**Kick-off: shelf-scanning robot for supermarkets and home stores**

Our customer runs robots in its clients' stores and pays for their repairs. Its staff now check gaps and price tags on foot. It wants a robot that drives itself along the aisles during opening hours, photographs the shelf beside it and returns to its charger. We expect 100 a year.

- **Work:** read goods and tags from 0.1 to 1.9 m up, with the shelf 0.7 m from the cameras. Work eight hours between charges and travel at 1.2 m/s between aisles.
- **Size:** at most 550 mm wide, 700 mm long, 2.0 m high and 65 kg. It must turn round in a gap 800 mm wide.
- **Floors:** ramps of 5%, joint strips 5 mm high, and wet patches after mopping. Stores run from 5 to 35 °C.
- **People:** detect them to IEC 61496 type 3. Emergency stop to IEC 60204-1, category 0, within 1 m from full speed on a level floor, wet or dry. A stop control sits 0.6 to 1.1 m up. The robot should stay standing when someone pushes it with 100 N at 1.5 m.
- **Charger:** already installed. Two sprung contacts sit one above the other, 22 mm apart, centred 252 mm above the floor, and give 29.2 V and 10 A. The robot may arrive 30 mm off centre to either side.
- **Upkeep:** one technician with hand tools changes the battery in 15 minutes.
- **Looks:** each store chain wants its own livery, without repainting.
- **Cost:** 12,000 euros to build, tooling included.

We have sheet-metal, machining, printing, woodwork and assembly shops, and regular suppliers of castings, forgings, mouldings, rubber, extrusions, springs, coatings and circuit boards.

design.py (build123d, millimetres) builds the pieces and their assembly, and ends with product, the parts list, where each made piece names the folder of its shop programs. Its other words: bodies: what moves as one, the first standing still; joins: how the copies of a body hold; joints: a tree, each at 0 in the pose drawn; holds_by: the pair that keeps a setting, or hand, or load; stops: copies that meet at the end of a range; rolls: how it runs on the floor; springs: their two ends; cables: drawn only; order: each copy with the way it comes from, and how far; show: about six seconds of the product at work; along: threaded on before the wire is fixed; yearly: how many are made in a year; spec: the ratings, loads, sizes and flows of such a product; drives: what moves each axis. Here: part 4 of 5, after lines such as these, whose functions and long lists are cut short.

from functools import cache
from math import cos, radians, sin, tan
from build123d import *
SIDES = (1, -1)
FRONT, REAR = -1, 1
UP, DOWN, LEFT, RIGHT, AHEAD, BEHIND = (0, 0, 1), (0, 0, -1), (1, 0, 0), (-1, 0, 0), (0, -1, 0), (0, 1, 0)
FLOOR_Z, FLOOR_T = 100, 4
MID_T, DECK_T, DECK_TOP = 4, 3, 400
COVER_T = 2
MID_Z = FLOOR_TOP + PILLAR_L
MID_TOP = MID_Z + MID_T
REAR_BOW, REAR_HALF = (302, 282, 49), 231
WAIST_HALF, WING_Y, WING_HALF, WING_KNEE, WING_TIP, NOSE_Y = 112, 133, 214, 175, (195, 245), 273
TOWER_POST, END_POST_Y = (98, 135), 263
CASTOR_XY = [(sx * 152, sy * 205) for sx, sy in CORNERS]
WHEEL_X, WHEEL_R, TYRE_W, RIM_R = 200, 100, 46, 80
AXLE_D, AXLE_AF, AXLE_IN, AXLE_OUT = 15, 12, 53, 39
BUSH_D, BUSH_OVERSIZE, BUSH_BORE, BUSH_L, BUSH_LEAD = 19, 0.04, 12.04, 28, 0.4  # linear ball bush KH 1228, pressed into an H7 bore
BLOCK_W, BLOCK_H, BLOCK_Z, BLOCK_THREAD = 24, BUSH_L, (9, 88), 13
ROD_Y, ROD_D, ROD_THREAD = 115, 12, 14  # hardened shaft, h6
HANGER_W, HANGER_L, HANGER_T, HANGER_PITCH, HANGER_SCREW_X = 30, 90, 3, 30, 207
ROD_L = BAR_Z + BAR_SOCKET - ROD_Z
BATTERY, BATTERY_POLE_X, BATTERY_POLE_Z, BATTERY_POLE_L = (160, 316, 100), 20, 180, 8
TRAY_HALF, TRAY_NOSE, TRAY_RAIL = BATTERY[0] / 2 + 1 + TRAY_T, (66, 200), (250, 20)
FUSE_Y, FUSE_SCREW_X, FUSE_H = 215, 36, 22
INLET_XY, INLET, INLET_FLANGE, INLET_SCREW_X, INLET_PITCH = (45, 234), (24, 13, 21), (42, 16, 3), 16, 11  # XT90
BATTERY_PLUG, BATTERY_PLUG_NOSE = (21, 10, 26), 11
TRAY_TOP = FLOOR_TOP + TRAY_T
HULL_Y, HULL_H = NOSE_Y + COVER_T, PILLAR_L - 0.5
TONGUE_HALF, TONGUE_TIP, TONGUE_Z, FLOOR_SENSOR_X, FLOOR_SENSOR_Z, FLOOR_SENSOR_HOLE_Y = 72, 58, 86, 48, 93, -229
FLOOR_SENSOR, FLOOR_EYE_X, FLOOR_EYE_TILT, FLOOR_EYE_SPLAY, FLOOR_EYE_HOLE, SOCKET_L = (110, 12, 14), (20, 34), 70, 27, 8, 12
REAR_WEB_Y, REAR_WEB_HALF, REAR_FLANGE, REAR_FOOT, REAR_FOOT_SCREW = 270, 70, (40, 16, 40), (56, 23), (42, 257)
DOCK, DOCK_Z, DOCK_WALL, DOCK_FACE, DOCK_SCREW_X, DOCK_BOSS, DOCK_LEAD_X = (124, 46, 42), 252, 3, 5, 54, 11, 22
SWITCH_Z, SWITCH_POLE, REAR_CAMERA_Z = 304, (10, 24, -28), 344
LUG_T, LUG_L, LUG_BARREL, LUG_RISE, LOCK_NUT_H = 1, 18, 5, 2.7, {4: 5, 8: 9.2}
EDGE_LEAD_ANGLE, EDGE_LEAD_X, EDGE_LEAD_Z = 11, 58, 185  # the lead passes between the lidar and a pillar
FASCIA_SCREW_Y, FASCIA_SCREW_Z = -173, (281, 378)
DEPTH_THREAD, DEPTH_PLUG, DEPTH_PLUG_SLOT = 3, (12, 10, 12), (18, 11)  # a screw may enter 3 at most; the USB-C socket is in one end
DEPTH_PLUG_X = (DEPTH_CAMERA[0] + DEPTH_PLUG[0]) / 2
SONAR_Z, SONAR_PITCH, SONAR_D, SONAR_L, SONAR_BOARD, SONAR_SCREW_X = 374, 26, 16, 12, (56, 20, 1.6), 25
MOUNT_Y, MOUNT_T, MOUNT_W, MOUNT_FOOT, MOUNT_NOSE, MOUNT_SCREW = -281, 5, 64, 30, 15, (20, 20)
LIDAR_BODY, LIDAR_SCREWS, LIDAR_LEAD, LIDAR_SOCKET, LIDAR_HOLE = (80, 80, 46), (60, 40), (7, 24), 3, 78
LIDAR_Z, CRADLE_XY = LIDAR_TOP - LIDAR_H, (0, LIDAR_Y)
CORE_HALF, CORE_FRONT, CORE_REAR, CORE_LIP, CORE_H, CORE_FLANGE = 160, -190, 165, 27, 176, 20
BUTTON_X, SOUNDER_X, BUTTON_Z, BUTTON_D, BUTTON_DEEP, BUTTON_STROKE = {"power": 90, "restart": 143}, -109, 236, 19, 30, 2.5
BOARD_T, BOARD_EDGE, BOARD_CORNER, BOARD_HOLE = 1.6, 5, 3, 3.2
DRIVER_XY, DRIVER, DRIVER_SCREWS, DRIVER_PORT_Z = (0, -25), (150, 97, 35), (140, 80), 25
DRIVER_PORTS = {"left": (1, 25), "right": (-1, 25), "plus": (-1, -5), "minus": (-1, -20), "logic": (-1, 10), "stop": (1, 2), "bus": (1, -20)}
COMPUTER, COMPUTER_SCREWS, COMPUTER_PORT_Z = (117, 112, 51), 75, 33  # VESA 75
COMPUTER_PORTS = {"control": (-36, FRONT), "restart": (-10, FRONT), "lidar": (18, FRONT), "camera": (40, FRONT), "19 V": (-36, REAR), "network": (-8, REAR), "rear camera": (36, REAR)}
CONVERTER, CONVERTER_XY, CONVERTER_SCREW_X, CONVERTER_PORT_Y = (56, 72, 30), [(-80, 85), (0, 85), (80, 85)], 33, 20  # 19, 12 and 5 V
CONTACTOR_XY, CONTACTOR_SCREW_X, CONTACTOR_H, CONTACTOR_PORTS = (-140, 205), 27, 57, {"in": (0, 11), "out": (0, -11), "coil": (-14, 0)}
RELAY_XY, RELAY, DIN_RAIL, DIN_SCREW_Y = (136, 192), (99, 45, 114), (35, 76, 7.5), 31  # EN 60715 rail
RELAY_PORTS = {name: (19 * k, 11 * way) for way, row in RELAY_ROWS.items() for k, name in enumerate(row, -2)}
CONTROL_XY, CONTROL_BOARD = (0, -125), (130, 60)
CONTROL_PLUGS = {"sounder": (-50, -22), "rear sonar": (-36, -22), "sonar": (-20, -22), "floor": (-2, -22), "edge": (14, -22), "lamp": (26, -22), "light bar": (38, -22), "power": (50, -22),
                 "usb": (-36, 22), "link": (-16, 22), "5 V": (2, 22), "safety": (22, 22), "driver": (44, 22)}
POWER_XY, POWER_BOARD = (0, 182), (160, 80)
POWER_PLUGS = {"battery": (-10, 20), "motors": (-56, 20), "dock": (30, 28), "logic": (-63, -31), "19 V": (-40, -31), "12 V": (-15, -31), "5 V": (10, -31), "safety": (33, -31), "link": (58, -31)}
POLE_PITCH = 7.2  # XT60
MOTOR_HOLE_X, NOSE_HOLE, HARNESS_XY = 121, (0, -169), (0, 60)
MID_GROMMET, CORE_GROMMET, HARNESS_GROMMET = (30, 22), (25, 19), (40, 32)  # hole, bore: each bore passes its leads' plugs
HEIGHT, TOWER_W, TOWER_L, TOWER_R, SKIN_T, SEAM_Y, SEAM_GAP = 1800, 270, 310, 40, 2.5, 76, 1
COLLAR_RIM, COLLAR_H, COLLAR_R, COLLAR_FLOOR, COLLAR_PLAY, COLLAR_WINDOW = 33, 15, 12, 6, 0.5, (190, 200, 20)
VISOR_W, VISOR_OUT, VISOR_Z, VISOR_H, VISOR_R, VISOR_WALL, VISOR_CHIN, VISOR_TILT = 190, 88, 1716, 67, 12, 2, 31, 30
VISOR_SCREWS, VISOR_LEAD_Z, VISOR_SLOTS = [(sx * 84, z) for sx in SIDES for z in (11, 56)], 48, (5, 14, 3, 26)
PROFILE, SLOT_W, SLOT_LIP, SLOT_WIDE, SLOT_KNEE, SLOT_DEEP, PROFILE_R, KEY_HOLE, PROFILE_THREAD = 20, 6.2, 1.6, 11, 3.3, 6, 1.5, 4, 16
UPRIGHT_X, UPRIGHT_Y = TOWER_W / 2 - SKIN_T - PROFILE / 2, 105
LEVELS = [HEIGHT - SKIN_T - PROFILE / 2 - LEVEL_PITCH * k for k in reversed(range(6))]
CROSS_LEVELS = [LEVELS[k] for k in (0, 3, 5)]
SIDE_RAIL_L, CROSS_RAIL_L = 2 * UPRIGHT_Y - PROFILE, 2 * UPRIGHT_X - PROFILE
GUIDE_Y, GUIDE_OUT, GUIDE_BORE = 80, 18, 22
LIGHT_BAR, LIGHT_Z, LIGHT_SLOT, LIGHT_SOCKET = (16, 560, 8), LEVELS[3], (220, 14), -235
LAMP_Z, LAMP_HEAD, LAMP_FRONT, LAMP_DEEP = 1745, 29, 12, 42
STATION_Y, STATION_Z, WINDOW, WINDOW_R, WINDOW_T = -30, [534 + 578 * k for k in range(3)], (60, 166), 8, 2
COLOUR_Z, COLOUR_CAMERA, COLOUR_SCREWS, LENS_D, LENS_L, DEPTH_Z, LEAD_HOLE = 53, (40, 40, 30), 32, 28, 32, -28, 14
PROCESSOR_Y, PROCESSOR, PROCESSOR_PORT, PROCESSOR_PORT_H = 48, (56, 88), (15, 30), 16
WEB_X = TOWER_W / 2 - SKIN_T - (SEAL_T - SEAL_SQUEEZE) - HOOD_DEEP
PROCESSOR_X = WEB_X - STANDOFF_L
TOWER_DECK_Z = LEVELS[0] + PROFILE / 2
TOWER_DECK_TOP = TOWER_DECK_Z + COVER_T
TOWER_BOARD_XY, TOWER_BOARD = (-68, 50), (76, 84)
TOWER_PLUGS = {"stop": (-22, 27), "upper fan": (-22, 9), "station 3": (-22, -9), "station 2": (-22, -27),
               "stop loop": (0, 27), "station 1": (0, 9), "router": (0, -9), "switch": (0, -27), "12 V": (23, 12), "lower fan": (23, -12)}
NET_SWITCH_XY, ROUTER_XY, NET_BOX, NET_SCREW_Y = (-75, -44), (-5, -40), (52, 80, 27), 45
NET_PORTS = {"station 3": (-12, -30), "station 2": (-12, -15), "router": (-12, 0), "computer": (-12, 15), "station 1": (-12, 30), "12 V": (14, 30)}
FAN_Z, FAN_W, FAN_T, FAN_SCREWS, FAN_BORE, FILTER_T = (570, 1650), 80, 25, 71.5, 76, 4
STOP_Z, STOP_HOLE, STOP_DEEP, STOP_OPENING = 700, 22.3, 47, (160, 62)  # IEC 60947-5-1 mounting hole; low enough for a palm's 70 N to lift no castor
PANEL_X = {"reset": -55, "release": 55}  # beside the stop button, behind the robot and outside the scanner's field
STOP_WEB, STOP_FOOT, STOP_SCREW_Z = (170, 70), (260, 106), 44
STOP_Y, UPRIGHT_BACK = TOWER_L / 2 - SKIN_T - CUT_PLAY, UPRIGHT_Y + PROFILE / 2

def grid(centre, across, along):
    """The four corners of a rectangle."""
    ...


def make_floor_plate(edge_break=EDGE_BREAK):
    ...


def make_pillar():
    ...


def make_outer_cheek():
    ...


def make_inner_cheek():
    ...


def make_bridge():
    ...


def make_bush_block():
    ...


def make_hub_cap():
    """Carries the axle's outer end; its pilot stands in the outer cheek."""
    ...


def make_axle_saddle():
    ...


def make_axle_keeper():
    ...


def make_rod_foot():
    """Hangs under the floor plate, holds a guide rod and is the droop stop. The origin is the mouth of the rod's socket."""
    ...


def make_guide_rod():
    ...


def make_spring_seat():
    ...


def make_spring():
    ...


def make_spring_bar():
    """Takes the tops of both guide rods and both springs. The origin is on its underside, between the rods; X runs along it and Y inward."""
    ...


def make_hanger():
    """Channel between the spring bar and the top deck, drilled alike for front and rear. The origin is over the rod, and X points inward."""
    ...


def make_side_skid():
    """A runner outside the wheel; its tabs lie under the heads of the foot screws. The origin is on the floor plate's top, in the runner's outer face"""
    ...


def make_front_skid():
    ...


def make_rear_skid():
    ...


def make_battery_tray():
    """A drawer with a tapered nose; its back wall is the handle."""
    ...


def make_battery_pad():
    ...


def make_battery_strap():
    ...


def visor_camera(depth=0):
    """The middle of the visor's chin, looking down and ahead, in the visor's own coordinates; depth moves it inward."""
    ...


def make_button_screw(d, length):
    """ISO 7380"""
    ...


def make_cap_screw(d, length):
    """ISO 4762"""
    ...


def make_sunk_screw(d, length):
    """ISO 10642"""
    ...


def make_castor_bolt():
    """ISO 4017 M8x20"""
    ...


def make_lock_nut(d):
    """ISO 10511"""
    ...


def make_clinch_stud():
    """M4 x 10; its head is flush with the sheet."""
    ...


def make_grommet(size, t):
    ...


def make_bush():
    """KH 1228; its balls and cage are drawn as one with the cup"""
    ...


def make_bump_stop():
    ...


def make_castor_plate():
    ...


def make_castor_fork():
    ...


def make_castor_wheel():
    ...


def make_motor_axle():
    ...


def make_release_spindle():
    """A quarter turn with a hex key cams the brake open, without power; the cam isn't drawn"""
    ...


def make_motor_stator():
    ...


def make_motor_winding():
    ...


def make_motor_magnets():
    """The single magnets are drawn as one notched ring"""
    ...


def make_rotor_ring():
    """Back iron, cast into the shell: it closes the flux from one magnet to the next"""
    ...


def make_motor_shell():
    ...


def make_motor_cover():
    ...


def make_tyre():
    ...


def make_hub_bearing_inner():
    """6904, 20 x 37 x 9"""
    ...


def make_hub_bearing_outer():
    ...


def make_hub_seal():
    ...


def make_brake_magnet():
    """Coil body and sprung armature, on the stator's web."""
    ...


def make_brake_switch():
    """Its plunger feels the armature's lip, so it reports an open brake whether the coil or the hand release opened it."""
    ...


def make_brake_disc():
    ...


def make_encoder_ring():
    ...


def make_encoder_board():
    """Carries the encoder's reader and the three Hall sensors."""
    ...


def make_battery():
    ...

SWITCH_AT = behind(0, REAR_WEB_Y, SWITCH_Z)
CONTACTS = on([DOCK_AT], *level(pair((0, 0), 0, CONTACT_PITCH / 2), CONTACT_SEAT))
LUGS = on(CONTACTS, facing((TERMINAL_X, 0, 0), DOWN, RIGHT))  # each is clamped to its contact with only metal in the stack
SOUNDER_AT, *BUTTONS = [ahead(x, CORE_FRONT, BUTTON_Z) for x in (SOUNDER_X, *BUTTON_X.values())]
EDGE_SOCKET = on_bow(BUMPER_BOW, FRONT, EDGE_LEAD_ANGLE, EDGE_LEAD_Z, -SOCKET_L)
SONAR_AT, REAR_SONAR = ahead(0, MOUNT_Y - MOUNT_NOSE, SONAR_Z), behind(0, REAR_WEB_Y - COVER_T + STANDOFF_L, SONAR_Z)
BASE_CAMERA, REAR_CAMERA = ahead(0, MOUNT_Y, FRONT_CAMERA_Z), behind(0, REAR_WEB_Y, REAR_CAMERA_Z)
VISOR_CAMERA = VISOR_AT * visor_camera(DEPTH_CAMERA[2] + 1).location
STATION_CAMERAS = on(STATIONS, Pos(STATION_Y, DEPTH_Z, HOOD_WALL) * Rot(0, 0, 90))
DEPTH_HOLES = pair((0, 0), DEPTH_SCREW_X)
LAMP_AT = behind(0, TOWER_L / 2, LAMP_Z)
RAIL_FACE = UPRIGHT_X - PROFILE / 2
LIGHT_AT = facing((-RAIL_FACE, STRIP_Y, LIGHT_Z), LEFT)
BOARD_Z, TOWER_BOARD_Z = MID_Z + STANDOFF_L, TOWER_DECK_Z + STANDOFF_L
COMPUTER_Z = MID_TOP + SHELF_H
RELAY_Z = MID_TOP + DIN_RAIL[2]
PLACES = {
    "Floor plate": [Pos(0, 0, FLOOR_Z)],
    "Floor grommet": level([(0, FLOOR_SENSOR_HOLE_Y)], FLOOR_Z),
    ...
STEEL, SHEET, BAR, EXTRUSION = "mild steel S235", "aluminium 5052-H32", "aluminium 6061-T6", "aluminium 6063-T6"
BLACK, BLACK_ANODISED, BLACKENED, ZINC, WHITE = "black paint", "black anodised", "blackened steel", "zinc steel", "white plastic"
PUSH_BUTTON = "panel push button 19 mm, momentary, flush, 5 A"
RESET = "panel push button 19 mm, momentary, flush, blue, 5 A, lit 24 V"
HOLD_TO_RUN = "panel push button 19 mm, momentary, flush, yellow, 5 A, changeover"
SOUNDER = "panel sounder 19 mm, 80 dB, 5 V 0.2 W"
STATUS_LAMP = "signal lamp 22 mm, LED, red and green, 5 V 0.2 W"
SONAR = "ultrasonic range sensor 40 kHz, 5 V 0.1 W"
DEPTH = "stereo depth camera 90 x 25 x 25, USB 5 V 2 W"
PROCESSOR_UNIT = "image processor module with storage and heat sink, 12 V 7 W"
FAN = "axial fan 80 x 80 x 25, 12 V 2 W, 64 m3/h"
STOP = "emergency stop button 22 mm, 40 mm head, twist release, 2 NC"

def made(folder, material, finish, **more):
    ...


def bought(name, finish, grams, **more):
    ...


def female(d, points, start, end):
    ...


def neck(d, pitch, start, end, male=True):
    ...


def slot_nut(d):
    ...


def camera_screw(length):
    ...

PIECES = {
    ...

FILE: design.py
    "Converter 5 V": bought("potted DC-DC converter 24 V to 5 V, 3 A", "aluminium", 150),
    "Contactor": bought("sealed DC contactor 50 A with mirror contact, coil 24 V 3 W with diode", "black plastic", 140),
    "Driver screw": {"bought": "ISO7380 M4x6", "finish": ZINC},
    "Shelf screw": {"bought": "ISO7380 M4x6", "finish": ZINC},
    "Unit screw": {"bought": "ISO7380 M4x6", "finish": ZINC},
    "Relay rail": bought("DIN rail 35 x 7.5, 76 long", "zinc steel", 24, material="galvanised steel DX51D"),
    "Relay rail screw": {"bought": "ISO7380 M4x6", "finish": ZINC},
    "Safety relay": bought("configurable safety controller 45 wide, 24 V 4 W, with speed monitor for two encoders, 16 inputs, safety-edge input, four safe outputs of 2 A and six signal outputs, rail clip",
                           "yellow plastic", 330),
    "Power board": made("power_board", "FR4", "green"),
    "Control board": made("control_board", "FR4", "green"),
    "Board screw": {"bought": "ISO7380 M3x8", "finish": ZINC},
    "Lidar cradle": made("lidar_cradle", SHEET, "aluminium"),
    "Lidar": bought("safety laser scanner 80 x 80 x 95, IEC 61496 type 3, 5 m protective and 20 m measuring range, two OSSD outputs, field-select inputs, Ethernet, 24 V 6 W",
                    "black plastic", 500, threads=female(4, grid((0, 0), *LIDAR_SCREWS), 0, 8)),
    "Lidar screw": {"bought": "ISO7380 M4x8", "finish": ZINC},
    "Cradle screw": {"bought": "ISO7380 M4x6", "finish": ZINC},
    "Core left": made("core_left", SHEET, BLACK),
    "Core right": made("core_right", SHEET, BLACK),
    "Core clinch nut": {"bought": "CLINCH M4"},
    "Core foot screw": {"bought": "ISO7380 M4x6", "finish": ZINC},
    "Core front": made("core_front", SHEET, BLACK),
    "Core front screw": {"bought": "ISO7380 M4x8", "finish": BLACKENED},
    "Core grommet": bought("rubber grommet for a 25 mm hole, 25 x 19, 2 mm panel", "black rubber", 2, material="rubber", flexible=True),
    "Small grommet": bought("rubber grommet for a 16 mm hole, 16 x 8, 2 mm panel", "dark grey rubber", 1, material="rubber", flexible=True),
    "Sounder": bought(SOUNDER, "stainless steel", 20, material="stainless steel 304", threads=neck(BUTTON_D, 1, 0, -16)),
    "Sounder grille": bought(SOUNDER, "black plastic", 0.3),
    "Sounder nut": bought(SOUNDER, "nickel", 4, threads=neck(BUTTON_D, 1, -2, -5, False)),
    "Push button": bought(PUSH_BUTTON, "stainless steel", 22, material="stainless steel 304", threads=neck(BUTTON_D, 1, 0, -16)),
    "Push button face": bought(PUSH_BUTTON, "black plastic", 3.6),
    "Push button nut": bought(PUSH_BUTTON, "nickel", 4, threads=neck(BUTTON_D, 1, -2, -5, False)),
    "Rear cover": made("rear_cover", SHEET, BLACK),
    "Rear cover screw": {"bought": "ISO7380 M4x8", "finish": BLACKENED},
    "Top deck": made("top_deck", SHEET, "#2b2b30 paint"),
    "Harness grommet": bought("rubber grommet for a 40 mm hole, 40 x 32, 3 mm panel", "black rubber", 7, material="rubber", flexible=True),
    "Deck screw": {"bought": "ISO7380 M8x20", "finish": ZINC},
    "Deck nut": bought("self-clinching nut M8, for a 10.5 hole, steel", ZINC, 4, threads=female(8, [(0, 0)], -1.4, 5.5)),
    "Brow floor": made("brow_floor", SHEET, BLACK),
    "Brow post": made("brow_post", BAR, BLACK_ANODISED),
    "Brow screw": {"bought": "ISO7380 M8x20", "finish": BLACKENED},
    "Sensor mount": made("sensor_mount", "PA12", "black plastic"),
    "Mount screw": {"bought": "ISO10642 M4x16", "finish": BLACKENED},
    "Mount nut": {"bought": "ISO10511 M4"},
    "Sonar": bought(SONAR, "aluminium", 8),
    "Sonar mesh": bought(SONAR, "black plastic", 0.2),
    "Sonar screw": {"bought": "TAPPING 2.9x9.5"},
    "Depth camera": bought(DEPTH, "aluminium", 68, threads=female(3, DEPTH_HOLES, 0, DEPTH_THREAD)),
    "Depth camera face": bought(DEPTH, "black plastic", 4),
    "Depth camera plug": bought(DEPTH, "black plastic", 3),
    "Depth camera screw": camera_screw(8),
    "Fascia": made("fascia", SHEET, BLACK),
    "Fascia clinch nut": {"bought": "CLINCH M5"},
    "Fascia screw": {"bought": "ISO7380 M5x8", "finish": ZINC},
    "Collar": made("collar", BAR, "#d8232a paint"),
    "Dowel": {"bought": "ISO2338 6x10"},
    "Tower bolt": {"bought": "ISO4762 M8x25", "finish": ZINC},
    "Upright": made("upright", EXTRUSION, "aluminium"),
    "Upright screw": {"bought": "ISO10642 M5x20", "finish": ZINC},
    "Side rail": made("side_rail", EXTRUSION, "aluminium"),
    "Side rail screw": {"bought": "ISO7380 M5x16", "finish": ZINC},
    "Cross rail": made("cross_rail", EXTRUSION, "aluminium"),
    "Cross rail screw": {"bought": "ISO7380 M5x16", "finish": ZINC},
    "Cable guide": bought("cable tie block for slot 6, twist-in clip, with tie", "black plastic", 2, material="PA6"),
    "Light bar": bought("LED light bar 560 x 16 x 8, red, 5 V 2.5 W", WHITE, 75),
    "Light bar nut": slot_nut(4),
    "Light bar screw": {"bought": "ISO7380 M4x12", "finish": ZINC},
    "Tower deck": made("tower_deck", SHEET, "aluminium"),
    "Tower deck nut": slot_nut(4),
    "Tower deck screw": bought("button head screw M4 x 8 with captive washer, steel", ZINC, 1.6, threads=neck(4, 0.7, 0, -7.2)),
    "Tower grommet": bought("rubber grommet for a 40 mm hole, 40 x 32, 2 mm panel", "black rubber", 7, material="rubber", flexible=True),
    "Tower standoff": {"bought": "STANDOFF M3x12"},
    "Tower board": made("tower_board", "FR4", "green"),
    "Tower board screw": {"bought": "ISO7380 M3x8", "finish": ZINC},
    "Network switch": bought("five-port Ethernet switch 12 V 3 W", "dark grey paint", 150),
    "Router": bought("wireless router 12 V 5 W with two aerials", "grey plastic", 150),
    "Network clinch nut": {"bought": "CLINCH M4"},
    "Network screw": {"bought": "ISO7380 M4x8", "finish": ZINC},
    "Station bracket": made("station_bracket", SHEET, "aluminium"),
    "Station nut": {"bought": "CLINCH M3"},
    "Station screw": {"bought": "ISO4762 M3x20", "finish": ZINC},
    "Camera hood": made("camera_hood", "ABS", "black plastic"),
    "Colour camera": bought("12 megapixel colour camera with autofocus C-mount lens, USB 5 V 2.5 W", "dark grey paint", 130, threads=female(3, grid((0, 0), COLOUR_SCREWS, COLOUR_SCREWS), 0, -7)),
    "Colour camera screw": {"bought": "ISO7380 M3x8", "finish": BLACKENED},
    "Station standoff": {"bought": "STANDOFF M3x12"},
    "Image processor": bought(PROCESSOR_UNIT, "green plastic", 55),
    "Processor heat sink": bought(PROCESSOR_UNIT, "aluminium", 62, material="aluminium 6063-T6"),
    "Processor screw": {"bought": "ISO7380 M3x8", "finish": ZINC},
    "Light seal": made("light_seal", "foam", "black foam"),
    "Window": made("window", "acrylic", "clear"),
    "Front skin": made("front_skin", "ABS", WHITE),
    "Rear skin": made("rear_skin", "ABS", WHITE),
    "Skin nut": slot_nut(3),
    "Skin sleeve": made("skin_sleeve", BAR, "white paint"),
    "Skin screw": {"bought": "ISO10642 M3x8", "finish": "white paint"},
    "Lid": made("lid", "ABS", WHITE),
    "Lid nut": slot_nut(3),
    "Lid screw": {"bought": "ISO10642 M3x8", "finish": "white paint"},
    "Trim strip": made("trim_strip", "acrylic", "#d8232a plastic"),
    "Apron": made("apron", "PET", "#2e2c3e plastic"),
    "Visor": made("visor", "PA12", "black plastic"),
    "Visor insert": {"bought": "INSERT M4x6"},
    "Visor screw": bought("button head screw M4 x 10 with captive washer, steel", ZINC, 1.8, threads=neck(4, 0.7, 0, -9.2)),
    "Fan": bought(FAN, "black plastic", 44),
    "Fan rotor": bought(FAN, "dark grey plastic", 30),
    "Fan filter": bought("finger guard with snap-on cover and filter mat for an 80 mm fan", "light grey plastic", 14),
    "Fan screw": {"bought": "ISO7380 M4x40", "finish": ZINC},
    "Fan nut": {"bought": "ISO10511 M4"},
    "Status lamp": bought(STATUS_LAMP, "black plastic", 14, threads=neck(22, 1.5, 0, -27)),
    "Status lamp lens": bought(STATUS_LAMP, WHITE, 3.6),
    "Status lamp nut": bought(STATUS_LAMP, "black plastic", 2, threads=neck(22, 1.5, -2, -5, False)),
    "Stop bracket": made("stop_bracket", SHEET, "yellow paint"),
    "Stop bracket nut": slot_nut(4),
    "Stop bracket screw": bought("button head screw M4 x 8 with captive washer, steel", ZINC, 1.6, threads=neck(4, 0.7, 0, -7.2)),
    "Stop button body": bought(STOP, "yellow plastic", 14, threads=neck(22, 1.5, -0.5, -13)),
    "Stop button head": bought(STOP, "red plastic", 14),
    "Stop button nut": bought(STOP, "grey plastic", 4, threads=neck(22, 1.5, -2, -8, False)),
    "Stop button contacts": bought(STOP, "grey plastic", 28),
    "Reset button": bought(RESET, "stainless steel", 22, material="stainless steel 304", threads=neck(BUTTON_D, 1, 0, -16)),
    "Reset button face": bought(RESET, "blue plastic", 3.6),
    "Reset button nut": bought(RESET, "nickel", 4, threads=neck(BUTTON_D, 1, -2, -5, False)),
    "Release button": bought(HOLD_TO_RUN, "stainless steel", 22, material="stainless steel 304", threads=neck(BUTTON_D, 1, 0, -16)),
    "Release button face": bought(HOLD_TO_RUN, "yellow plastic", 3.6),
    "Release button nut": bought(HOLD_TO_RUN, "nickel", 4, threads=neck(BUTTON_D, 1, -2, -5, False)),
}


# ---------------------------------------------------------------- bodies, joins and order of assembly


def anywhere(point):
    return True


def near(**at):
    """Chooses the copies that stand at these coordinates, given as a value or as (value, reach)."""
    spans = {axis.upper(): v if isinstance(v, tuple) else (v, 1) for axis, v in at.items()}
    return lambda point: all(abs(getattr(point, axis) - value) <= reach for axis, (value, reach) in spans.items())


def side(s):
    return lambda point: s * point.X > 0


def end(way):
    return lambda point: way * point.Y > 0


def copies(*pieces, where=anywhere):
    return [f"{piece}-{k}" for piece in pieces for k, at in enumerate(PLACES[piece], 1) if where(at.position)]


def put(piece, way=None, travel=45, where=anywhere):
    """Steps that fit the copies of a piece, from way or else along each copy's own axis."""
    steps = {}
    for k, at in enumerate(PLACES[piece], 1):
        if where(at.position):
            steps.setdefault(tuple(round(v, 4) + 0 for v in way or Plane(at).z_dir), []).append(f"{piece}-{k}")
    return [{"put": names, "from": list(start), "travel": travel} for start, names in steps.items()]


def unit(pieces, way, travel, where=anywhere):
    """The parts of one bought unit go in together."""
    return [{"put": copies(*pieces, where=where), "from": list(way), "travel": travel}]


def aside(name, steps, way, travel, lift=0, **more):
    """A group that is built on the bench and then fitted; with lift it is lowered into place at the end."""
    move = {"path": [[0, 0, lift], [v * travel for v in way]]} if lift else {"from": list(way), "travel": travel}
    return [{"group": name, "steps": steps}, {"put": [f"@{name}"], **move, **more}]


STATOR_SIDE = ["Hub motor axle", "Hub motor stator", "Hub motor winding", "Hub motor brake magnet", "Hub motor brake switch", "Hub motor encoder board", "Hub bearing inner ring"]
ROTOR_SIDE = ["Hub motor shell", "Hub motor cover", "Hub motor magnets", "Hub motor rotor ring", "Hub motor brake disc", "Hub motor encoder ring", "Hub bearing outer ring", "Hub seal", "Tyre"]
CARRIER = ["Inner cheek", "Outer cheek", "Bridge", "Bush block", "Guide bush", "Inner block screw", "Outer block screw", "Inner bridge screw", "Outer bridge screw",
           "Axle saddle", "Saddle screw", "Axle keeper", "Keeper screw", "Hub cap", "Hub cap screw", "Spring seat"]
HANDS = {"left": 1, "right": -1}
CASTOR_NAMES = [f"{'rear' if y > 0 else 'front'} {'left' if x > 0 else 'right'}" for x, y in CASTOR_XY]
DEPTH_UNIT, SONAR_UNIT = ["Depth camera", "Depth camera face", "Depth camera plug"], ["Sonar", "Sonar mesh"]


def drive_unit(hand, s):
    """Built on the bench, from the bar down: blocks and bridge find their places on the rods before the cheeks are screwed to them."""
    here, out, inward = side(s), (s, 0, 0), (-s, 0, 0)
    steps = (put("Spring bar", where=here) + put("Guide rod", DOWN, where=here) + put("Upper rod screw", where=here)
             + [step for piece in ("Bump stop", "Spring", "Spring seat", "Bridge") for step in put(piece, DOWN, ROD_L, here)])
    for z in reversed(BLOCK_Z):
        for name, way in (("front", FRONT), ("rear", REAR)):
            block = near(x=s * WHEEL_X, y=way * ROD_Y, z=WHEEL_R + z + BLOCK_H / 2)
            steps += aside(f"{name} {hand} block at {z}", put("Bush block", where=block) + put("Guide bush", travel=BUSH_L + 5, where=block), DOWN, ROD_L)
    steps += (put("Rod foot", DOWN, where=here) + put("Lower rod screw", where=here)
              + aside(f"{hand} inner cheek", put("Inner cheek", where=here) + put("Axle saddle", inward, where=here) + put("Saddle screw", where=here), inward, 45)
              + put("Inner block screw", where=here) + put("Inner bridge screw", where=here)
              + unit(STATOR_SIDE + ROTOR_SIDE + ["Hub motor release spindle"], out, 120, here) + put("Axle keeper", DOWN, 60, here) + put("Keeper screw", where=here)
              + put("Outer cheek", where=here) + put("Outer block screw", where=here) + put("Outer bridge screw", where=here)
              + put("Hub cap", where=here) + put("Hub cap screw", where=here))
    return aside(f"{hand} drive unit", steps, out, 120)


def hanger(k, at):
    here = near(x=(at.position.X, HANGER_W), y=(at.position.Y, HANGER_L / 2))
    return aside(f"hanger {k}", put("Hanger", where=here) + put("Deck nut", travel=15, where=here), UP, 80)


def dock_contact(k, at):
    here = near(z=at.position.Z)
    return aside(f"dock contact {k}", put("Dock contact", where=here) + put("Terminal screw", where=here) + put("Ring terminal", where=here) + put("Terminal nut", where=here), BEHIND, 45)


def rail_level(z):
    """Each rail gets its slot nuts, set to a gauge, and its end screws; the heads slide down the uprights' slots and are tightened through the key holes."""
    steps, drop = [], HEIGHT + PROFILE - z
    for hand, s in HANDS.items():
        here = near(x=(s * UPRIGHT_X, PROFILE), z=z)
        guides = [step for way in SIDES for step in put("Cable guide", (0, way, 0), SIDE_RAIL_L, near(x=(s * UPRIGHT_X, PROFILE), y=way * GUIDE_Y, z=z))]
        rail_steps = (put("Side rail", where=here) + put("Light bar nut", BEHIND, SIDE_RAIL_L, here) + guides + put("Skin nut", BEHIND, SIDE_RAIL_L, here) + put("Side rail screw", where=here))
        steps += aside(f"{hand} rail at {z}", rail_steps, UP, drop)
    for name, way in (("front", FRONT), ("rear", REAR)) if z in CROSS_LEVELS else ():
        here = near(y=way * UPRIGHT_Y, z=(z, PROFILE))
        rail_steps = (put("Cross rail", where=here) + put("Tower deck nut", LEFT, CROSS_RAIL_L, here) + put("Lid nut", LEFT, CROSS_RAIL_L, here) + put("Cross rail screw", where=here))
        steps += aside(f"{name} rail at {z}", rail_steps, UP, drop)
    return steps


def station(k, z):
    here = near(x=(WEB_X, 20), z=(z, 90))
    steps = (put("Station bracket", where=here) + put("Station standoff", LEFT, where=here) + put("Station nut", travel=15, where=here) + put("Camera hood", where=here)
             + put("Colour camera", RIGHT, 60, here) + put("Colour camera screw", where=here) + unit(DEPTH_UNIT, LEFT, 60, here) + put("Depth camera screw", where=here)
             + unit(["Image processor", "Processor heat sink"], RIGHT, 45, here) + put("Processor screw", where=here) + put("Light seal", where=near(z=z)))
    return [{"group": f"station {k}", "steps": steps}, {"put": [f"@station {k}"], "path": [[-22, 0, 0], [0, 260, 0]]}] + put("Station screw", where=near(z=(z, 90)))


def core_side(hand, s):
    return aside(f"{hand} core side", put(f"Core {hand}") + put("Core clinch nut", travel=15, where=side(s)), UP, 200)


BROW, IN_VISOR, IN_CORE, IN_NOSE = near(y=(MOUNT_Y, 30)), near(y=(-TOWER_L / 2, 90), z=(VISOR_Z, 60), x=(0, 30)), near(y=CORE_FRONT), near(y=-HULL_Y)
AT_REAR = near(y=(REAR_WEB_Y, 30))

# Screws that clamp only metal are tightened to 8 N m (M8), 5 (M6), 3 (M5), 1.5 (M4) and 0.6 (M3); those that clamp plastic to 0.35 (M4) and 0.15 (M3).
# They take medium thread locker, except in or beside plastic, which it cracks: there a screw has a dry nylon patch or a lock nut.
CHASSIS = (
    put("Floor plate") + put("Floor grommet")
    + [step for x, y in CASTOR_XY for step in unit(["Castor plate", "Castor fork", "Castor wheel"], DOWN, 60, near(x=x, y=(y, 40)))]
    + put("Castor bolt", travel=25) + put("Castor nut")
    + put("Pillar", UP) + put("Pillar screw", where=near(z=FLOOR_Z)) + put("Front skid", DOWN) + put("Rear skid", DOWN) + put("Skid screw")
    + put("Drawer guide", UP, 130) + put("Drawer guide screw")
    + [step for hand, s in HANDS.items() for step in drive_unit(hand, s)]
    + [step for s in SIDES for step in put("Side skid", (s, 0, 0), 160, side(s))] + put("Foot screw")
    + aside("middle deck", put("Middle deck") + put("Deck standoff", DOWN) + put("Deck grommet") + put("Bumper block", DOWN) + put("Bumper block screw")
            + put("Battery socket") + put("Battery socket screw")
            + aside("lidar", put("Lidar cradle") + put("Lidar", travel=60) + put("Lidar screw"), DOWN, 60) + put("Cradle screw", travel=60), UP, 200)
    + put("Pillar screw", where=near(z=MID_TOP)) + put("Post")
    + [step for hand, s in HANDS.items() for step in core_side(hand, s)] + put("Core foot screw")
    + [step for k, at in enumerate(PLACES["Hanger"], 1) for step in hanger(k, at)] + put("Hanger screw", travel=80)
)
ELECTRICS = (
    put("Motor driver") + put("Driver screw") + put("Converter 19 V") + put("Converter 12 V") + put("Converter 5 V") + put("Contactor") + put("Unit screw")
    + put("Power board") + put("Control board") + put("Board screw")
    + aside("relay", put("Relay rail") + put("Safety relay", BEHIND, 70), UP, 200) + put("Relay rail screw")
    + aside("computer", put("Computer shelf") + put("Computer") + put("Computer screw"), UP, 200) + put("Shelf screw", travel=180)
    + aside("rear bracket", put("Rear bracket") + put("Rear standoff", AHEAD) + put("Core grommet", where=AT_REAR)
            + aside("dock", put("Dock insulator") + put("Dock insert") + [step for k, at in enumerate(CONTACTS, 1) for step in dock_contact(k, at)] + put("Contact screw"), BEHIND, 45)
            + put("Dock screw") + unit(DEPTH_UNIT, BEHIND, 45, AT_REAR) + put("Rear camera screw") + unit(SONAR_UNIT, BEHIND, 45, AT_REAR) + put("Rear sonar screw")
            + put("Main switch", AHEAD, 60) + put("Main switch nut", BEHIND), UP, 200) + put("Rear bracket screw", travel=180)
    + aside("core front", put("Core front") + put("Core grommet", where=IN_CORE) + put("Small grommet") + unit(["Sounder", "Sounder grille"], AHEAD, 45)
            + [step for at in BUTTONS for step in unit(["Push button", "Push button face"], AHEAD, 45, near(x=at.position.X))]
            + put("Sounder nut", BEHIND) + put("Push button nut", BEHIND), UP, 200) + put("Core front screw")
    + aside("top deck", put("Top deck") + put("Harness grommet") + put("Fascia clinch nut", where=near(z=FASCIA_SCREW_Z[1])), UP, 60)
    + put("Deck screw", where=lambda point: point.Y > -END_POST_Y + 1)
    + aside("brow", put("Brow floor") + put("Fascia clinch nut", where=near(z=FASCIA_SCREW_Z[0])) + put("Brow post") + put("Brow screw") + put("Sensor mount") + put("Mount screw") + put("Mount nut", travel=15)
            + unit(DEPTH_UNIT, AHEAD, 45, BROW) + put("Depth camera screw", where=BROW) + unit(SONAR_UNIT, AHEAD, 45, BROW) + put("Sonar screw"), AHEAD, 200)
    + put("Deck screw", where=near(y=-END_POST_Y))
)
TOWER = aside("tower", (
    put("Collar") + put("Dowel") + put("Upright", UP) + put("Upright screw") + rail_level(LEVELS[0])
    + aside("tower deck", put("Tower deck") + put("Network clinch nut") + put("Tower standoff", DOWN) + put("Tower grommet") + put("Tower board") + put("Tower board screw")
            + put("Network switch") + put("Router") + put("Network screw"), UP, HEIGHT - TOWER_DECK_Z) + put("Tower deck screw")
    + [step for z in LEVELS[1:] for step in rail_level(z)] + put("Stop bracket nut", UP, HEIGHT + STOP_FOOT[1] - STOP_Z)
    + [{"put": copies("Light bar"), "path": [[45, 0, 0], [0, 0, HEIGHT - LIGHT_Z + LIGHT_BAR[1]]]}] + put("Light bar screw")
    + [step for k, z in enumerate(STATION_Z, 1) for step in station(k, z)]
    + aside("stop", put("Stop bracket") + unit(["Stop button body", "Stop button head"], BEHIND, 45) + put("Stop button nut", AHEAD) + put("Stop button contacts", AHEAD)
            + [step for name in ("Reset button", "Release button") for step in unit([name, f"{name} face"], BEHIND, 45) + put(f"{name} nut", AHEAD)], BEHIND, 60)
    + put("Stop bracket screw")), UP, 60) + put("Tower bolt")
# The leads of the floor sensor and the safety edge are laid with the harness, and are plugged into their units as the cover and the bumper go on.
COVERS = (
    aside("visor and front skin", put("Front skin") + put("Window") + put("Trim strip") + put("Apron", AHEAD, 120)
          + aside("visor", put("Visor") + put("Visor insert") + unit(DEPTH_UNIT[:2], tuple(visor_camera().z_dir), 60, IN_VISOR) + put("Depth camera screw", travel=60, where=IN_VISOR)
                  + [{"put": copies("Depth camera plug", where=IN_VISOR), "path": [[8, 0, 0], [0, VISOR_OUT, 0]]}], AHEAD, 45)
          + put("Visor screw"), AHEAD, 300, lift=COLLAR_H)
    + aside("rear skin", put("Rear skin") + [step for z in FAN_Z for step in unit(["Fan", "Fan rotor"], AHEAD, 120, near(z=z))] + put("Fan filter") + put("Fan screw") + put("Fan nut")
            + unit(["Status lamp", "Status lamp lens"], BEHIND, 50) + put("Status lamp nut", AHEAD, 50), BEHIND, 200, lift=COLLAR_H - COLLAR_FLOOR + 1)
    + put("Lid") + put("Skin sleeve") + put("Skin screw") + put("Lid screw")
    + aside("battery drawer", put("Battery tray") + put("Tray stud", DOWN) + put("Drawer clinch nut", travel=15) + put("Battery pad", UP, 130) + put("Battery", UP, 130)
            + put("Battery strap", UP, 130) + put("Strap nut", travel=130) + put("Main fuse", travel=130) + put("Fuse nut", travel=130), BEHIND, REAR_BOW[0] + TRAY_NOSE[1] + 10)
    + [{"put": copies("Battery plug"), "path": [[0, 0, -BATTERY_PLUG_NOSE - MID_T - 3], [0, 90, 0]]}]
    + aside("lower front cover", put("Lower front cover") + put("Core grommet", where=IN_NOSE) + put("Floor sensor", BEHIND) + put("Floor sensor screw"), AHEAD, 200)
    + put("Lower rear cover", BEHIND, 200) + put("Lower cover screw", travel=20) + put("Drawer screw", travel=20)
    + aside("bumper", put("Bumper") + put("Safety edge", tuple(Plane(EDGE_SOCKET).z_dir)) + put("Edge screw") + put("Edge nut", travel=15), AHEAD, 200) + put("Bumper screw")
    + put("Fascia", AHEAD, 200) + put("Fascia screw") + put("Rear cover", BEHIND, 200) + put("Rear cover screw")
)


def joined(piece, host, how, where=anywhere):
    """Joins each copy of a piece to the nearest copy of its host."""
    def nearest(point):
        return min(enumerate(PLACES[host], 1), key=lambda item: (item[1].position - point).length)[0]

    return [[f"{piece}-{k}", f"{host}-{nearest(at.position)}", how] for k, at in enumerate(PLACES[piece], 1) if where(at.position)]


JOINS = (
    joined("Guide bush", "Bush block", "press") + joined("Bump stop", "Guide rod", "press") + joined("Dowel", "Collar", "press")
    + joined("Visor insert", "Visor", "press") + joined("Dock insert", "Dock insulator", "press")
    + joined("Deck standoff", "Middle deck", "press") + joined("Tower standoff", "Tower deck", "press") + joined("Station standoff", "Station bracket", "press")
    + joined("Core clinch nut", "Core left", "press", side(1)) + joined("Core clinch nut", "Core right", "press", side(-1))
    + joined("Fascia clinch nut", "Brow floor", "press", near(z=FASCIA_SCREW_Z[0])) + joined("Fascia clinch nut", "Top deck", "press", near(z=FASCIA_SCREW_Z[1]))
    + joined("Network clinch nut", "Tower deck", "press") + joined("Station nut", "Station bracket", "press") + joined("Deck nut", "Hanger", "press")
    + joined("Tray stud", "Battery tray", "press") + joined("Drawer clinch nut", "Battery tray", "press") + joined("Rear standoff", "Rear bracket", "press")
    + joined("Safety relay", "Relay rail", "clamp") + joined("Cable guide", "Side rail", "clamp")
    # adhesive tape
    + joined("Window", "Front skin", "glue") + joined("Light seal", "Camera hood", "glue") + joined("Trim strip", "Front skin", "glue") + joined("Apron", "Front skin", "glue")
    + joined("Battery pad", "Battery tray", "glue") + joined("Safety edge", "Bumper", "glue")
)

# ---------------------------------------------------------------- wiring
#
# Rails
#   25.2 V, 40 A   battery > 40 A fuse on the drawer > XT90 plug > main switch, first pole > power board, 6 mm2
#   motors, 30 A   power board, 30 A fuse > contactor > driver, 4 mm2; each motor takes 6 A at 5 N m and 14 A at its peak of 12 N m
#   29.2 V, 10 A   dock contacts > main switch, second pole > 15 A fuse > diodes on the power board > battery; the contacts stay dead.
#                  With the key on it charges a flat pack and a robot that has shut down; with the key off neither battery nor dock feeds anything
#   switched       the power board's load relay feeds the five rails below. The power button pulls it in and the control board holds it;
#                  it drops after a second press, or at 5% of charge, once the computer has shut down. The computer starts with its supply
#   25.2 V, 2 A    safety relay (4 W) > lidar (6 W), contactor coil (3 W), the driver's two safe-torque-off inputs, the reset button's light,
#                  and both brake coils (12 W to lift; the driver holds them at half voltage, with 3 W)
#   25.2 V, 2 A    the driver's logic and encoders (3 W)
#   19 V, 5 A      converter > navigation computer (25 W), which feeds the base's two depth cameras over USB
#   12 V, 8 A      converter > tower board > three image processors with their cameras (37 W), switch, router and two fans (12 W)
#   5 V, 3 A       converter > control board > both sonars, floor sensor, sounder, status lamp and light bar (3.5 W)
# Drivers and inputs
#   hub motors     one channel of the driver each; phases, Hall sensors, encoder, brake and brake switch share the cable through the axle.
#                  The driver takes its commands from the control board over RS-485; it can lift the brakes only with the safety relay's supply
#   speed          a branch of each motor's plug takes encoder, Hall sensors and brake switch to the safety relay, which checks encoder against Hall sensors.
#                  It stops the robot over 1.3 m/s ahead, over 45 degrees a second in a turn, and over a creep of 0.05 m/s backward
#   any stop       the safety relay cuts torque, contactor and brake coils at once, with no computer in the way (IEC 60204-1, category 0).
#                  It starts again only if the contactor's mirror contact, in the coil's lead, has closed
#   brake switches the safety relay gives no torque until both have read "braking" with the coils off, so a hand release left open bars the start
#   stop button    both NC contacts > tower board > safety relay
#   reset button   safety relay; it lights while a reset is due: after switching on, the stop button, the safety edge or a brake release
#   lidar          supply, both OSSDs and field selection > safety relay; scans > Ethernet > computer. The relay picks the field by the speed that it measures:
#                  0.35 m up to 0.5 m/s, 1 m above. From 1.2 m/s a stop takes 0.65 m on a dry floor and 0.77 m on a wet one.
#                  For a turn on the spot it picks a field that ends 50 mm outside the robot's circle, and allows 8 degrees a second
#   safety edge    control board (tracks only) > safety relay, as the stop button. A stop from a creep takes 9 mm, which the edge stands ahead of the fascia
#   brake release  held down, it has the safety relay keep torque and contactor off and feed the brakes; let go, they close.
#                  Without power, a hex key in each axle's end releases its brake
#   floor sensor   four lines, each pulled down to "no floor" > control board > "floor clear" > safety relay. Its 325 mm of warning do for 0.7 m/s,
#                  where a stop on a wet floor takes 305 mm; faster, the visor's camera must see 1 m of floor
#   low obstacles  what lies under the scan plane is seen by the base's and the visor's depth cameras > computer > control board > "way clear" > safety relay.
#                  Both "clear" signals are pulse trains: without the floor's the relay bars forward travel, and without the way's it allows only a creep
#   warnings       control board > sounder and light bar, from 2 s before each start and while it moves; the status lamp is green when ready,
#                  flashes green on charge, is red when stopped and flashes red, with the sounder, while a brake is released
#   restart button navigation computer
#   sonars         control board > USB > navigation computer; the rear one and the rear camera watch the way back and find the dock
#   cameras        colour and depth > USB > the station's processor (the visor's: station 3) > Ethernet > switch > computer and router
#   fans           tower board, while the robot is on
# Leads end in keyed plugs, the dock's in ring terminals; a lead's cores are drawn as one and most plugs as part of their sockets

RED, JACKET, PATCH = "red rubber", "black rubber", "blue rubber"
BEND = 4  # radius, in diameters
HARNESS_LANES = {"stop loop": (0, 12), "reset": (7, -9), "release": (12, -3), "lamp": (1, -5), "light bar": (1, -12)}


def lead(d, finish, *corners):
    """A fixed cable: straight runs, and a bend at each corner."""
    points = [Vector(corner) for corner in corners]
    ways = [(b - a).normalized() for a, b in zip(points, points[1:])]
    through = [(points[0], ways[0])]
    for corner, before, after in zip(points[1:], ways, ways[1:]):
        reach = BEND * d * tan(radians(before.get_angle(after)) / 2)
        through += [(corner - before * reach, before), (corner + after * reach, after)]
    through.append((points[-1], ways[-1]))
    return {"d": d, "finish": finish, "through": [["frame", list(point), list(way)] for point, way in through]}


def port(centre, offset, z, dx=0):
    return Vector(centre[0] + offset[0] + dx, centre[1] + offset[1], z)


def at_z(point, z):
    return Vector(*tuple(point)[:2], z)


def arch(start, z, end, *between):
    """Up from a socket, across at the height z, and down into another."""
    return [start, *[at_z(point, z) for point in (start, *between, end)], end]


def power(name, pole=0):
    return port(POWER_XY, POWER_PLUGS[name], BOARD_Z + BOARD_T, pole * POLE_PITCH / 2)


def control(name):
    return port(CONTROL_XY, CONTROL_PLUGS[name], BOARD_Z + BOARD_T)


def tower(name):
    return port(TOWER_BOARD_XY, TOWER_PLUGS[name], TOWER_BOARD_Z + BOARD_T)

def contactor(name):
    return port(CONTACTOR_XY, CONTACTOR_PORTS[name], MID_TOP + CONTACTOR_H)


def relay(name):
    return port(RELAY_XY, RELAY_PORTS[name], RELAY_Z + RELAY[2])


def button(x):
    return Vector(x, CORE_FRONT + BUTTON_DEEP + 4, BUTTON_Z + 1.4)


def converter(k, way):
    return port(CONVERTER_XY[k], (0, way * CONVERTER_PORT_Y), MID_TOP + CONVERTER[2])


def network(unit_xy, name):
    return port(unit_xy, NET_PORTS[name], TOWER_DECK_TOP + NET_BOX[2])


def driver(name, out=0):
    s, y = DRIVER_PORTS[name]
    return port(DRIVER_XY, (s * (DRIVER[0] / 2 + out), y), MID_TOP + DRIVER_PORT_Z)


def computer(name, out=0):
    x, way = COMPUTER_PORTS[name]
    return port(DRIVER_XY, (x, way * (COMPUTER[1] / 2 + 3 + out)), COMPUTER_Z + COMPUTER_PORT_Z)


def processor(z, column, row, out=0):
    return Vector(PROCESSOR_X - PROCESSOR_PORT_H - out, PROCESSOR_Y + column * PROCESSOR_PORT[0], z + row * PROCESSOR_PORT[1])


def camera_plug(camera, out=0):
    return (camera * Pos(DEPTH_PLUG_X, 0, -out)).position


def motor_lead(hand, s):
    """From the axle in a loop that takes up the suspension's travel, then through the middle deck."""
    x, inward, socket = s * MOTOR_HOLE_X, [-s, 0, 0], driver(hand)
    r = WHEEL_X - AXLE_IN - MOTOR_HOLE_X
    return {"d": 6.5, "finish": JACKET, "through": [
        [f"{hand} carrier", [s * WHEEL_X, 0, WHEEL_R], inward], [f"{hand} carrier", [x + s * r, 0, WHEEL_R], inward], [f"{hand} carrier", [x, r, WHEEL_R], BEHIND],
        [f"{hand} carrier", [x, 2 * r + 6, WHEEL_R + r + 6], UP], ["frame", [x, 0, MID_Z - 8], UP], ["frame", [x, 0, socket.Z - r], UP],
        ["frame", [x - s * r, 0, socket.Z], inward], ["frame", list(socket), inward]]}


def drawer_leads():
    """These come out with the drawer: plus through the fuse, and minus, to the battery plug."""
    pole, fuse = ([Vector(s * BATTERY_POLE_X, y, z) for s in SIDES] for y, z in ((BATTERY[1] / 2 + BATTERY_POLE_L, BATTERY_POLE_Z), (FUSE_Y, TRAY_TOP + FUSE_H)))
    plus, minus = [port(INLET_XY, (s * INLET_PITCH / 2, 0), MID_TOP - BATTERY_PLUG[2]) for s in SIDES]
    return [
        lead(5, RED, pole[1], at_z(fuse[1], BATTERY_POLE_Z), fuse[1]),
        lead(5, RED, fuse[0], at_z(fuse[0], 142), at_z(plus, 160), plus),
        lead(5, JACKET, pole[0], pole[0] + (0, 14, 0), (minus.X, 203, 168), at_z(minus, 168), minus),
    ]


def supply_leads():
    plus, minus = [port(INLET_XY, (s * INLET_PITCH / 2, 0), MID_TOP + INLET[2]) for s in SIDES]
    switch, dock_pole = ([(SWITCH_AT * Pos(-s * SWITCH_POLE[0], up * SWITCH_POLE[1], SWITCH_POLE[2])).position for s in SIDES] for up in SIDES)

    def dock_lead(finish, lug, s, end):
        start, z = (lug * Pos(LUG_L, 0, LUG_RISE)).position, DOCK_Z + 3 * s
        return lead(3, finish, start, (DOCK_LEAD_X, start.Y, start.Z), (DOCK_LEAD_X, REAR_WEB_Y + 10, z), (DOCK_LEAD_X, REAR_WEB_Y - 15, z), at_z(end, z), end)

    return [
        lead(5, RED, *arch(plus, 350, switch[0])),
        lead(5, RED, *arch(switch[1], 350, power("battery", -1))),
        lead(5, JACKET, *arch(minus, 270, power("battery", 1))),
        dock_lead(RED, LUGS[0], 1, dock_pole[0]),
        lead(3, RED, *arch(dock_pole[1], 260, power("dock", 1))),
        dock_lead(JACKET, LUGS[1], -1, power("dock", -1)),
        lead(3, JACKET, *arch(power("logic"), 270, driver("logic", 25), (-63, 128), (-100, 110)), driver("logic")),
        lead(4.5, RED, *arch(power("motors", -1), 305, contactor("in"))),
        lead(4.5, RED, *arch(contactor("out"), 310, driver("plus", 65)), driver("plus")),
        lead(4.5, JACKET, *arch(power("motors", 1), 290, driver("minus", 50), (-60, 165), (-125, 165)), driver("minus")),
        *[lead(4, JACKET, *arch(power(name), 275, converter(k, REAR))) for k, name in enumerate(("19 V", "12 V", "5 V"))],
        lead(4, JACKET, converter(0, FRONT), at_z(converter(0, FRONT), computer("19 V").Z), computer("19 V", 31), computer("19 V")),
        lead(5, JACKET, *arch(converter(1, FRONT), 495, tower("12 V"))),
        lead(3, JACKET, *arch(converter(2, FRONT), 280, control("5 V"), (CONVERTER_XY[2][0], control("5 V").Y))),
    ]


def harness(name, z):
    """Where a lead rises through the top deck and the tower's deck."""
    return port(HARNESS_XY, HARNESS_LANES[name], z)


def lidar_lead(s, z):
    """From a socket of the scanner up through the middle deck."""
    start = port(CRADLE_XY, (s * LIDAR_LEAD[0], LIDAR_BODY[1] / 2 + LIDAR_SOCKET), LIDAR_Z + LIDAR_LEAD[1])
    return [start, (start.X, NOSE_HOLE[1] + 2, start.Z), (start.X, NOSE_HOLE[1] + 2, z)]


def safety_leads():
    def branch(hand, *between):
        return lead(3, JACKET, *arch(relay(f"{hand} motor"), 352, driver(hand, 20) + (0, 0, 5.5), *between), driver(hand) + (0, 0, 5.5))

    def panel_lead(name, z):
        tabs = Vector(PANEL_X[name], STOP_Y - BUTTON_DEEP - 4, STOP_Z + 1.4)
        return lead(3, JACKET, relay(name), at_z(relay(name), z), (90, 165, z), harness(name, z), harness(name, tabs.Z), tabs - (0, 30, 0), tabs)

    return [
        lead(3, JACKET, *arch(power("safety"), 353, relay("24 V"))),
        lead(4, JACKET, relay("stop loop"), at_z(relay("stop loop"), 370), *arch(harness("stop loop", 370), 507, tower("stop loop"))),
        lead(4, JACKET, relay("control"), at_z(relay("control"), 357), (144, 155, 357), (144, control("safety").Y, 270), at_z(control("safety"), 270), control("safety")),
        lead(4, JACKET, *arch(relay("driver"), 357, driver("stop", 61)), driver("stop")),
        lead(5, JACKET, *lidar_lead(1, 364), (151, NOSE_HOLE[1] + 2, 364), (151, 160, 364), at_z(relay("scanner"), 364), relay("scanner")),
        lead(4, JACKET, *arch(relay("coil"), 388, contactor("coil"))),
        branch("left", (117, 60)),
        branch("right", (75, 160), (75, 108), (-95, 108)),
        panel_lead("reset", 376),
        panel_lead("release", 381),
    ]


def control_leads():
    nose = [port(NOSE_HOLE, (s * 2, -6), 0) for s in SIDES]
    floor, edge = Vector(0, FLOOR_SENSOR[2] + SOCKET_L - NOSE_Y, FLOOR_SENSOR_Z), EDGE_SOCKET.position
    hole = (0, FLOOR_SENSOR_HOLE_Y)
    slack = [(EDGE_LEAD_X, -NOSE_Y, EDGE_LEAD_Z), (EDGE_LEAD_X, -250, EDGE_LEAD_Z), (EDGE_LEAD_X, -245, 125), (35, -200, 125), at_z(nose[0], 165)]  # lets the plug be drawn out to the bumper
    return [
        lead(4, JACKET, *arch(power("link"), 296, control("link"), (72, control("link").Y))),
        lead(3, JACKET, driver("bus"), driver("bus", 18), (driver("bus", 18).X, control("driver").Y, 258), at_z(control("driver"), 258), control("driver")),
        lead(4, JACKET, control("usb"), computer("control", 19), computer("control")),
        lead(5, PATCH, *lidar_lead(-1, computer("lidar").Z), computer("lidar", 30), computer("lidar")),
        lead(4, JACKET, camera_plug(BASE_CAMERA), camera_plug(BASE_CAMERA, 115), computer("camera", 25), computer("camera")),
        lead(4, JACKET, camera_plug(REAR_CAMERA), camera_plug(REAR_CAMERA, 120), computer("rear camera", 60), computer("rear camera")),
        lead(3, JACKET, SONAR_AT.position, (0, NOSE_HOLE[1], SONAR_Z), at_z(control("sonar"), SONAR_Z), control("sonar")),
        lead(3, JACKET, REAR_SONAR.position, (0, 240, SONAR_Z), (control("rear sonar").X, 150, SONAR_Z), at_z(control("rear sonar"), SONAR_Z), control("rear sonar")),
        lead(3, JACKET, floor, at_z(hole, floor.Z), at_z(hole, 150), *arch(at_z(nose[1], 150), 255, control("floor"))),
        lead(3, JACKET, edge, *slack, at_z(nose[0], 264), (0, -153, 264), at_z(control("edge"), 248), control("edge")),
        lead(2.5, JACKET, *arch(button(BUTTON_X["power"]), 260, control("power"))),
        lead(2.5, JACKET, button(BUTTON_X["restart"]), at_z(button(BUTTON_X["restart"]), 308), (computer("restart").X, -135, 308), computer("restart", 20), computer("restart")),
        lead(2.5, JACKET, *arch(button(SOUNDER_X), 260, control("sounder"))),
    ]


def tower_leads():
    def riser(start, way, dx, dy, z):
        """From a socket on the tower's deck up through the guides: supply at the rear, data at the front."""
        lane = (GUIDE_OUT - RAIL_FACE + dx, way * GUIDE_Y + dy)
        return [start, at_z(start, 590), at_z(lane, 670), at_z(lane, z)]

    def from_above(start, z, column):
        end = processor(STATION_Z[0], column, -1)
        return [start, at_z(start, z), (20, end.Y, z), end - (24, 0, 0), end]

    def warning(name, z):
        return [control(name), at_z(control(name), z), harness(name, z)]

    bar, lamp = (LIGHT_AT * Pos(0, LIGHT_SOCKET, LIGHT_BAR[2] + 6)).position, (LAMP_AT * Pos(0, 0, -LAMP_DEEP)).position
    fan = [Vector(-FAN_W / 2, (TOWER_L - FAN_T) / 2 - SKIN_T, z) for z in FAN_Z]
    stop = Vector(-5, STOP_Y - STOP_DEEP, STOP_Z)
    eye, inside = camera_plug(VISOR_CAMERA), VISOR_Z + VISOR_LEAD_Z
    leads = [
        lead(5, PATCH, computer("network"), *arch(computer("network", 21), 545, network(NET_SWITCH_XY, "computer"))),
        lead(5, PATCH, *arch(network(NET_SWITCH_XY, "router"), 500, network(ROUTER_XY, "router"))),
        lead(3, JACKET, *arch(tower("switch"), 492, network(NET_SWITCH_XY, "12 V"))),
        lead(3, JACKET, *arch(tower("router"), 496, network(ROUTER_XY, "12 V"))),
        lead(4, JACKET, *from_above(tower("station 1"), 530, 1)),
        lead(5, PATCH, *from_above(network(NET_SWITCH_XY, "station 1"), 520, 0)),
        lead(3, JACKET, tower("lower fan"), at_z(tower("lower fan"), FAN_Z[0]), fan[0] - (24, 0, 0), fan[0]),
        lead(3, JACKET, *riser(tower("upper fan"), REAR, -4, 4, FAN_Z[1]), fan[1] - (40, 0, 0), fan[1]),
        lead(4, JACKET, tower("stop"), at_z(tower("stop"), 500), (-75, 95, 560), (-30, 95, 640), stop - (0, 30, 0), stop),
        lead(3, JACKET, *warning("lamp", 346), *riser(harness("lamp", 500), REAR, 4, 4, LAMP_Z)[1:], lamp - (0, 33, 0), lamp),
        lead(3, JACKET, *warning("light bar", 352), *riser(harness("light bar", 500), REAR, 8, -1, bar.Z)[1:], (bar.X + 40, GUIDE_Y + 5, bar.Z), bar + (40, 0, 0), bar),
        lead(4, JACKET, eye, eye - Plane(VISOR_CAMERA).z_dir * ((inside - eye.Z) / cos(radians(VISOR_TILT))), (eye.X, -80, inside), (18, -10, inside),
             processor(STATION_Z[2], 0, 1, 50), processor(STATION_Z[2], 0, 1)),
    ]
    for k, s in ((2, 1), (3, -1)):
        z = STATION_Z[k - 1]
        level_z = processor(z, 0, -1).Z
        leads += [lead(4, JACKET, *riser(tower(f"station {k}"), REAR, 4 * s, -4, level_z), processor(z, 1, -1, 50), processor(z, 1, -1)),
                  lead(5, PATCH, *riser(network(NET_SWITCH_XY, f"station {k}"), FRONT, 0, 4 * s, level_z), processor(z, 0, -1, 50), processor(z, 0, -1))]
    for z, camera in zip(STATION_Z, STATION_CAMERAS):
        backs = ((1, Vector(WEB_X - COVER_T - COLOUR_CAMERA[2] - 3, STATION_Y, z + COLOUR_Z)), (-1, camera_plug(camera)))
        leads += [lead(4, JACKET, back, (processor(z, -1, row, 26).X, back.Y, back.Z), processor(z, -1, row, 26), processor(z, -1, row)) for row, back in backs]
    return leads


CABLES = [motor_lead(hand, s) for hand, s in HANDS.items()] + drawer_leads() + supply_leads() + safety_leads() + control_leads() + tower_leads()


if __name__ == "__main__":
    assembly = Compound(children=[
        *[at * make_floor_plate() for at in PLACES["Floor plate"]],  # Floor plate
        *[at * make_grommet(MID_GROMMET, FLOOR_T) for at in PLACES["Floor grommet"]],  # Floor grommet
        *[at * make_pillar() for at in PLACES["Pillar"]],  # Pillar
        *[at * make_button_screw(8, 20) for at in PLACES["Pillar screw"]],  # Pillar screw
        *[at * make_front_skid() for at in PLACES["Front skid"]],  # Front skid
        *[at * make_rear_skid() for at in PLACES["Rear skid"]],  # Rear skid
        *[at * make_button_screw(8, 25) for at in PLACES["Skid screw"]],  # Skid screw
        *[at * make_side_skid() for at in PLACES["Side skid"]],  # Side skid
        *[at * make_castor_plate() for at in PLACES["Castor plate"]],  # Castor plate
        *[at * make_castor_fork() for at in PLACES["Castor fork"]],  # Castor fork
        *[at * make_castor_wheel() for at in PLACES["Castor wheel"]],  # Castor wheel
        *[at * make_castor_bolt() for at in PLACES["Castor bolt"]],  # Castor bolt
        *[at * make_lock_nut(8) for at in PLACES["Castor nut"]],  # Castor nut
        *[at * make_motor_axle() for at in PLACES["Hub motor axle"]],  # Hub motor axle
        *[at * make_release_spindle() for at in PLACES["Hub motor release spindle"]],  # Hub motor release spindle
        *[at * make_motor_stator() for at in PLACES["Hub motor stator"]],  # Hub motor stator
        *[at * make_motor_winding() for at in PLACES["Hub motor winding"]],  # Hub motor winding
        *[at * make_brake_magnet() for at in PLACES["Hub motor brake magnet"]],  # Hub motor brake magnet
        *[at * make_brake_switch() for at in PLACES["Hub motor brake switch"]],  # Hub motor brake switch
        *[at * make_encoder_board() for at in PLACES["Hub motor encoder board"]],  # Hub motor encoder board
        *[at * make_hub_bearing_inner() for at in PLACES["Hub bearing inner ring"]],  # Hub bearing inner ring
        *[at * make_hub_bearing_outer() for at in PLACES["Hub bearing outer ring"]],  # Hub bearing outer ring
        *[at * make_hub_seal() for at in PLACES["Hub seal"]],  # Hub seal
        *[at * make_motor_magnets() for at in PLACES["Hub motor magnets"]],  # Hub motor magnets
        *[at * make_rotor_ring() for at in PLACES["Hub motor rotor ring"]],  # Hub motor rotor ring
        *[at * make_motor_shell() for at in PLACES["Hub motor shell"]],  # Hub motor shell
        *[at * make_motor_cover() for at in PLACES["Hub motor cover"]],  # Hub motor cover
        *[at * make_brake_disc() for at in PLACES["Hub motor brake disc"]],  # Hub motor brake disc
        *[at * make_encoder_ring() for at in PLACES["Hub motor encoder ring"]],  # Hub motor encoder ring
        *[at * make_tyre() for at in PLACES["Tyre"]],  # Tyre
        *[at * make_inner_cheek() for at in PLACES["Inner cheek"]],  # Inner cheek
        *[at * make_outer_cheek() for at in PLACES["Outer cheek"]],  # Outer cheek
        *[at * make_bridge() for at in PLACES["Bridge"]],  # Bridge
        *[at * make_bush_block() for at in PLACES["Bush block"]],  # Bush block
        *[at * make_bush() for at in PLACES["Guide bush"]],  # Guide bush
        *[at * make_button_screw(6, 16) for at in PLACES["Inner block screw"]],  # Inner block screw
        *[at * make_button_screw(6, 16) for at in PLACES["Outer block screw"]],  # Outer block screw
        *[at * make_button_screw(5, 16) for at in PLACES["Inner bridge screw"]],  # Inner bridge screw
        *[at * make_button_screw(5, 16) for at in PLACES["Outer bridge screw"]],  # Outer bridge screw
        *[at * make_axle_saddle() for at in PLACES["Axle saddle"]],  # Axle saddle
        *[at * make_sunk_screw(5, 20) for at in PLACES["Saddle screw"]],  # Saddle screw
        *[at * make_axle_keeper() for at in PLACES["Axle keeper"]],  # Axle keeper
        *[at * make_cap_screw(5, 30) for at in PLACES["Keeper screw"]],  # Keeper screw
        *[at * make_hub_cap() for at in PLACES["Hub cap"]],  # Hub cap
        *[at * make_sunk_screw(4, 10) for at in PLACES["Hub cap screw"]],  # Hub cap screw
        *[at * make_spring_seat() for at in PLACES["Spring seat"]],  # Spring seat
        *[at * make_rod_foot() for at in PLACES["Rod foot"]],  # Rod foot
        *[at * make_button_screw(6, 20) for at in PLACES["Foot screw"]],  # Foot screw
        *[at * make_guide_rod() for at in PLACES["Guide rod"]],  # Guide rod
        *[at * make_button_screw(6, 20) for at in PLACES["Lower rod screw"]],  # Lower rod screw
        *[at * make_cap_screw(6, 16) for at in PLACES["Upper rod screw"]],  # Upper rod screw
        *[at * make_spring() for at in PLACES["Spring"]],  # Spring
        *[at * make_bump_stop() for at in PLACES["Bump stop"]],  # Bump stop
        *[at * make_spring_bar() for at in PLACES["Spring bar"]],  # Spring bar
        *[at * make_hanger() for at in PLACES["Hanger"]],  # Hanger
        *[at * make_cap_screw(5, 16) for at in PLACES["Hanger screw"]],  # Hanger screw
        *[at * make_battery_tray() for at in PLACES["Battery tray"]],  # Battery tray
        *[at * make_battery_pad() for at in PLACES["Battery pad"]],  # Battery pad
        *[at * make_battery() for at in PLACES["Battery"]],  # Battery
        *[at * make_battery_strap() for at in PLACES["Battery strap"]],  # Battery strap
        *[at * make_clinch_stud() for at in PLACES["Tray stud"]],  # Tray stud
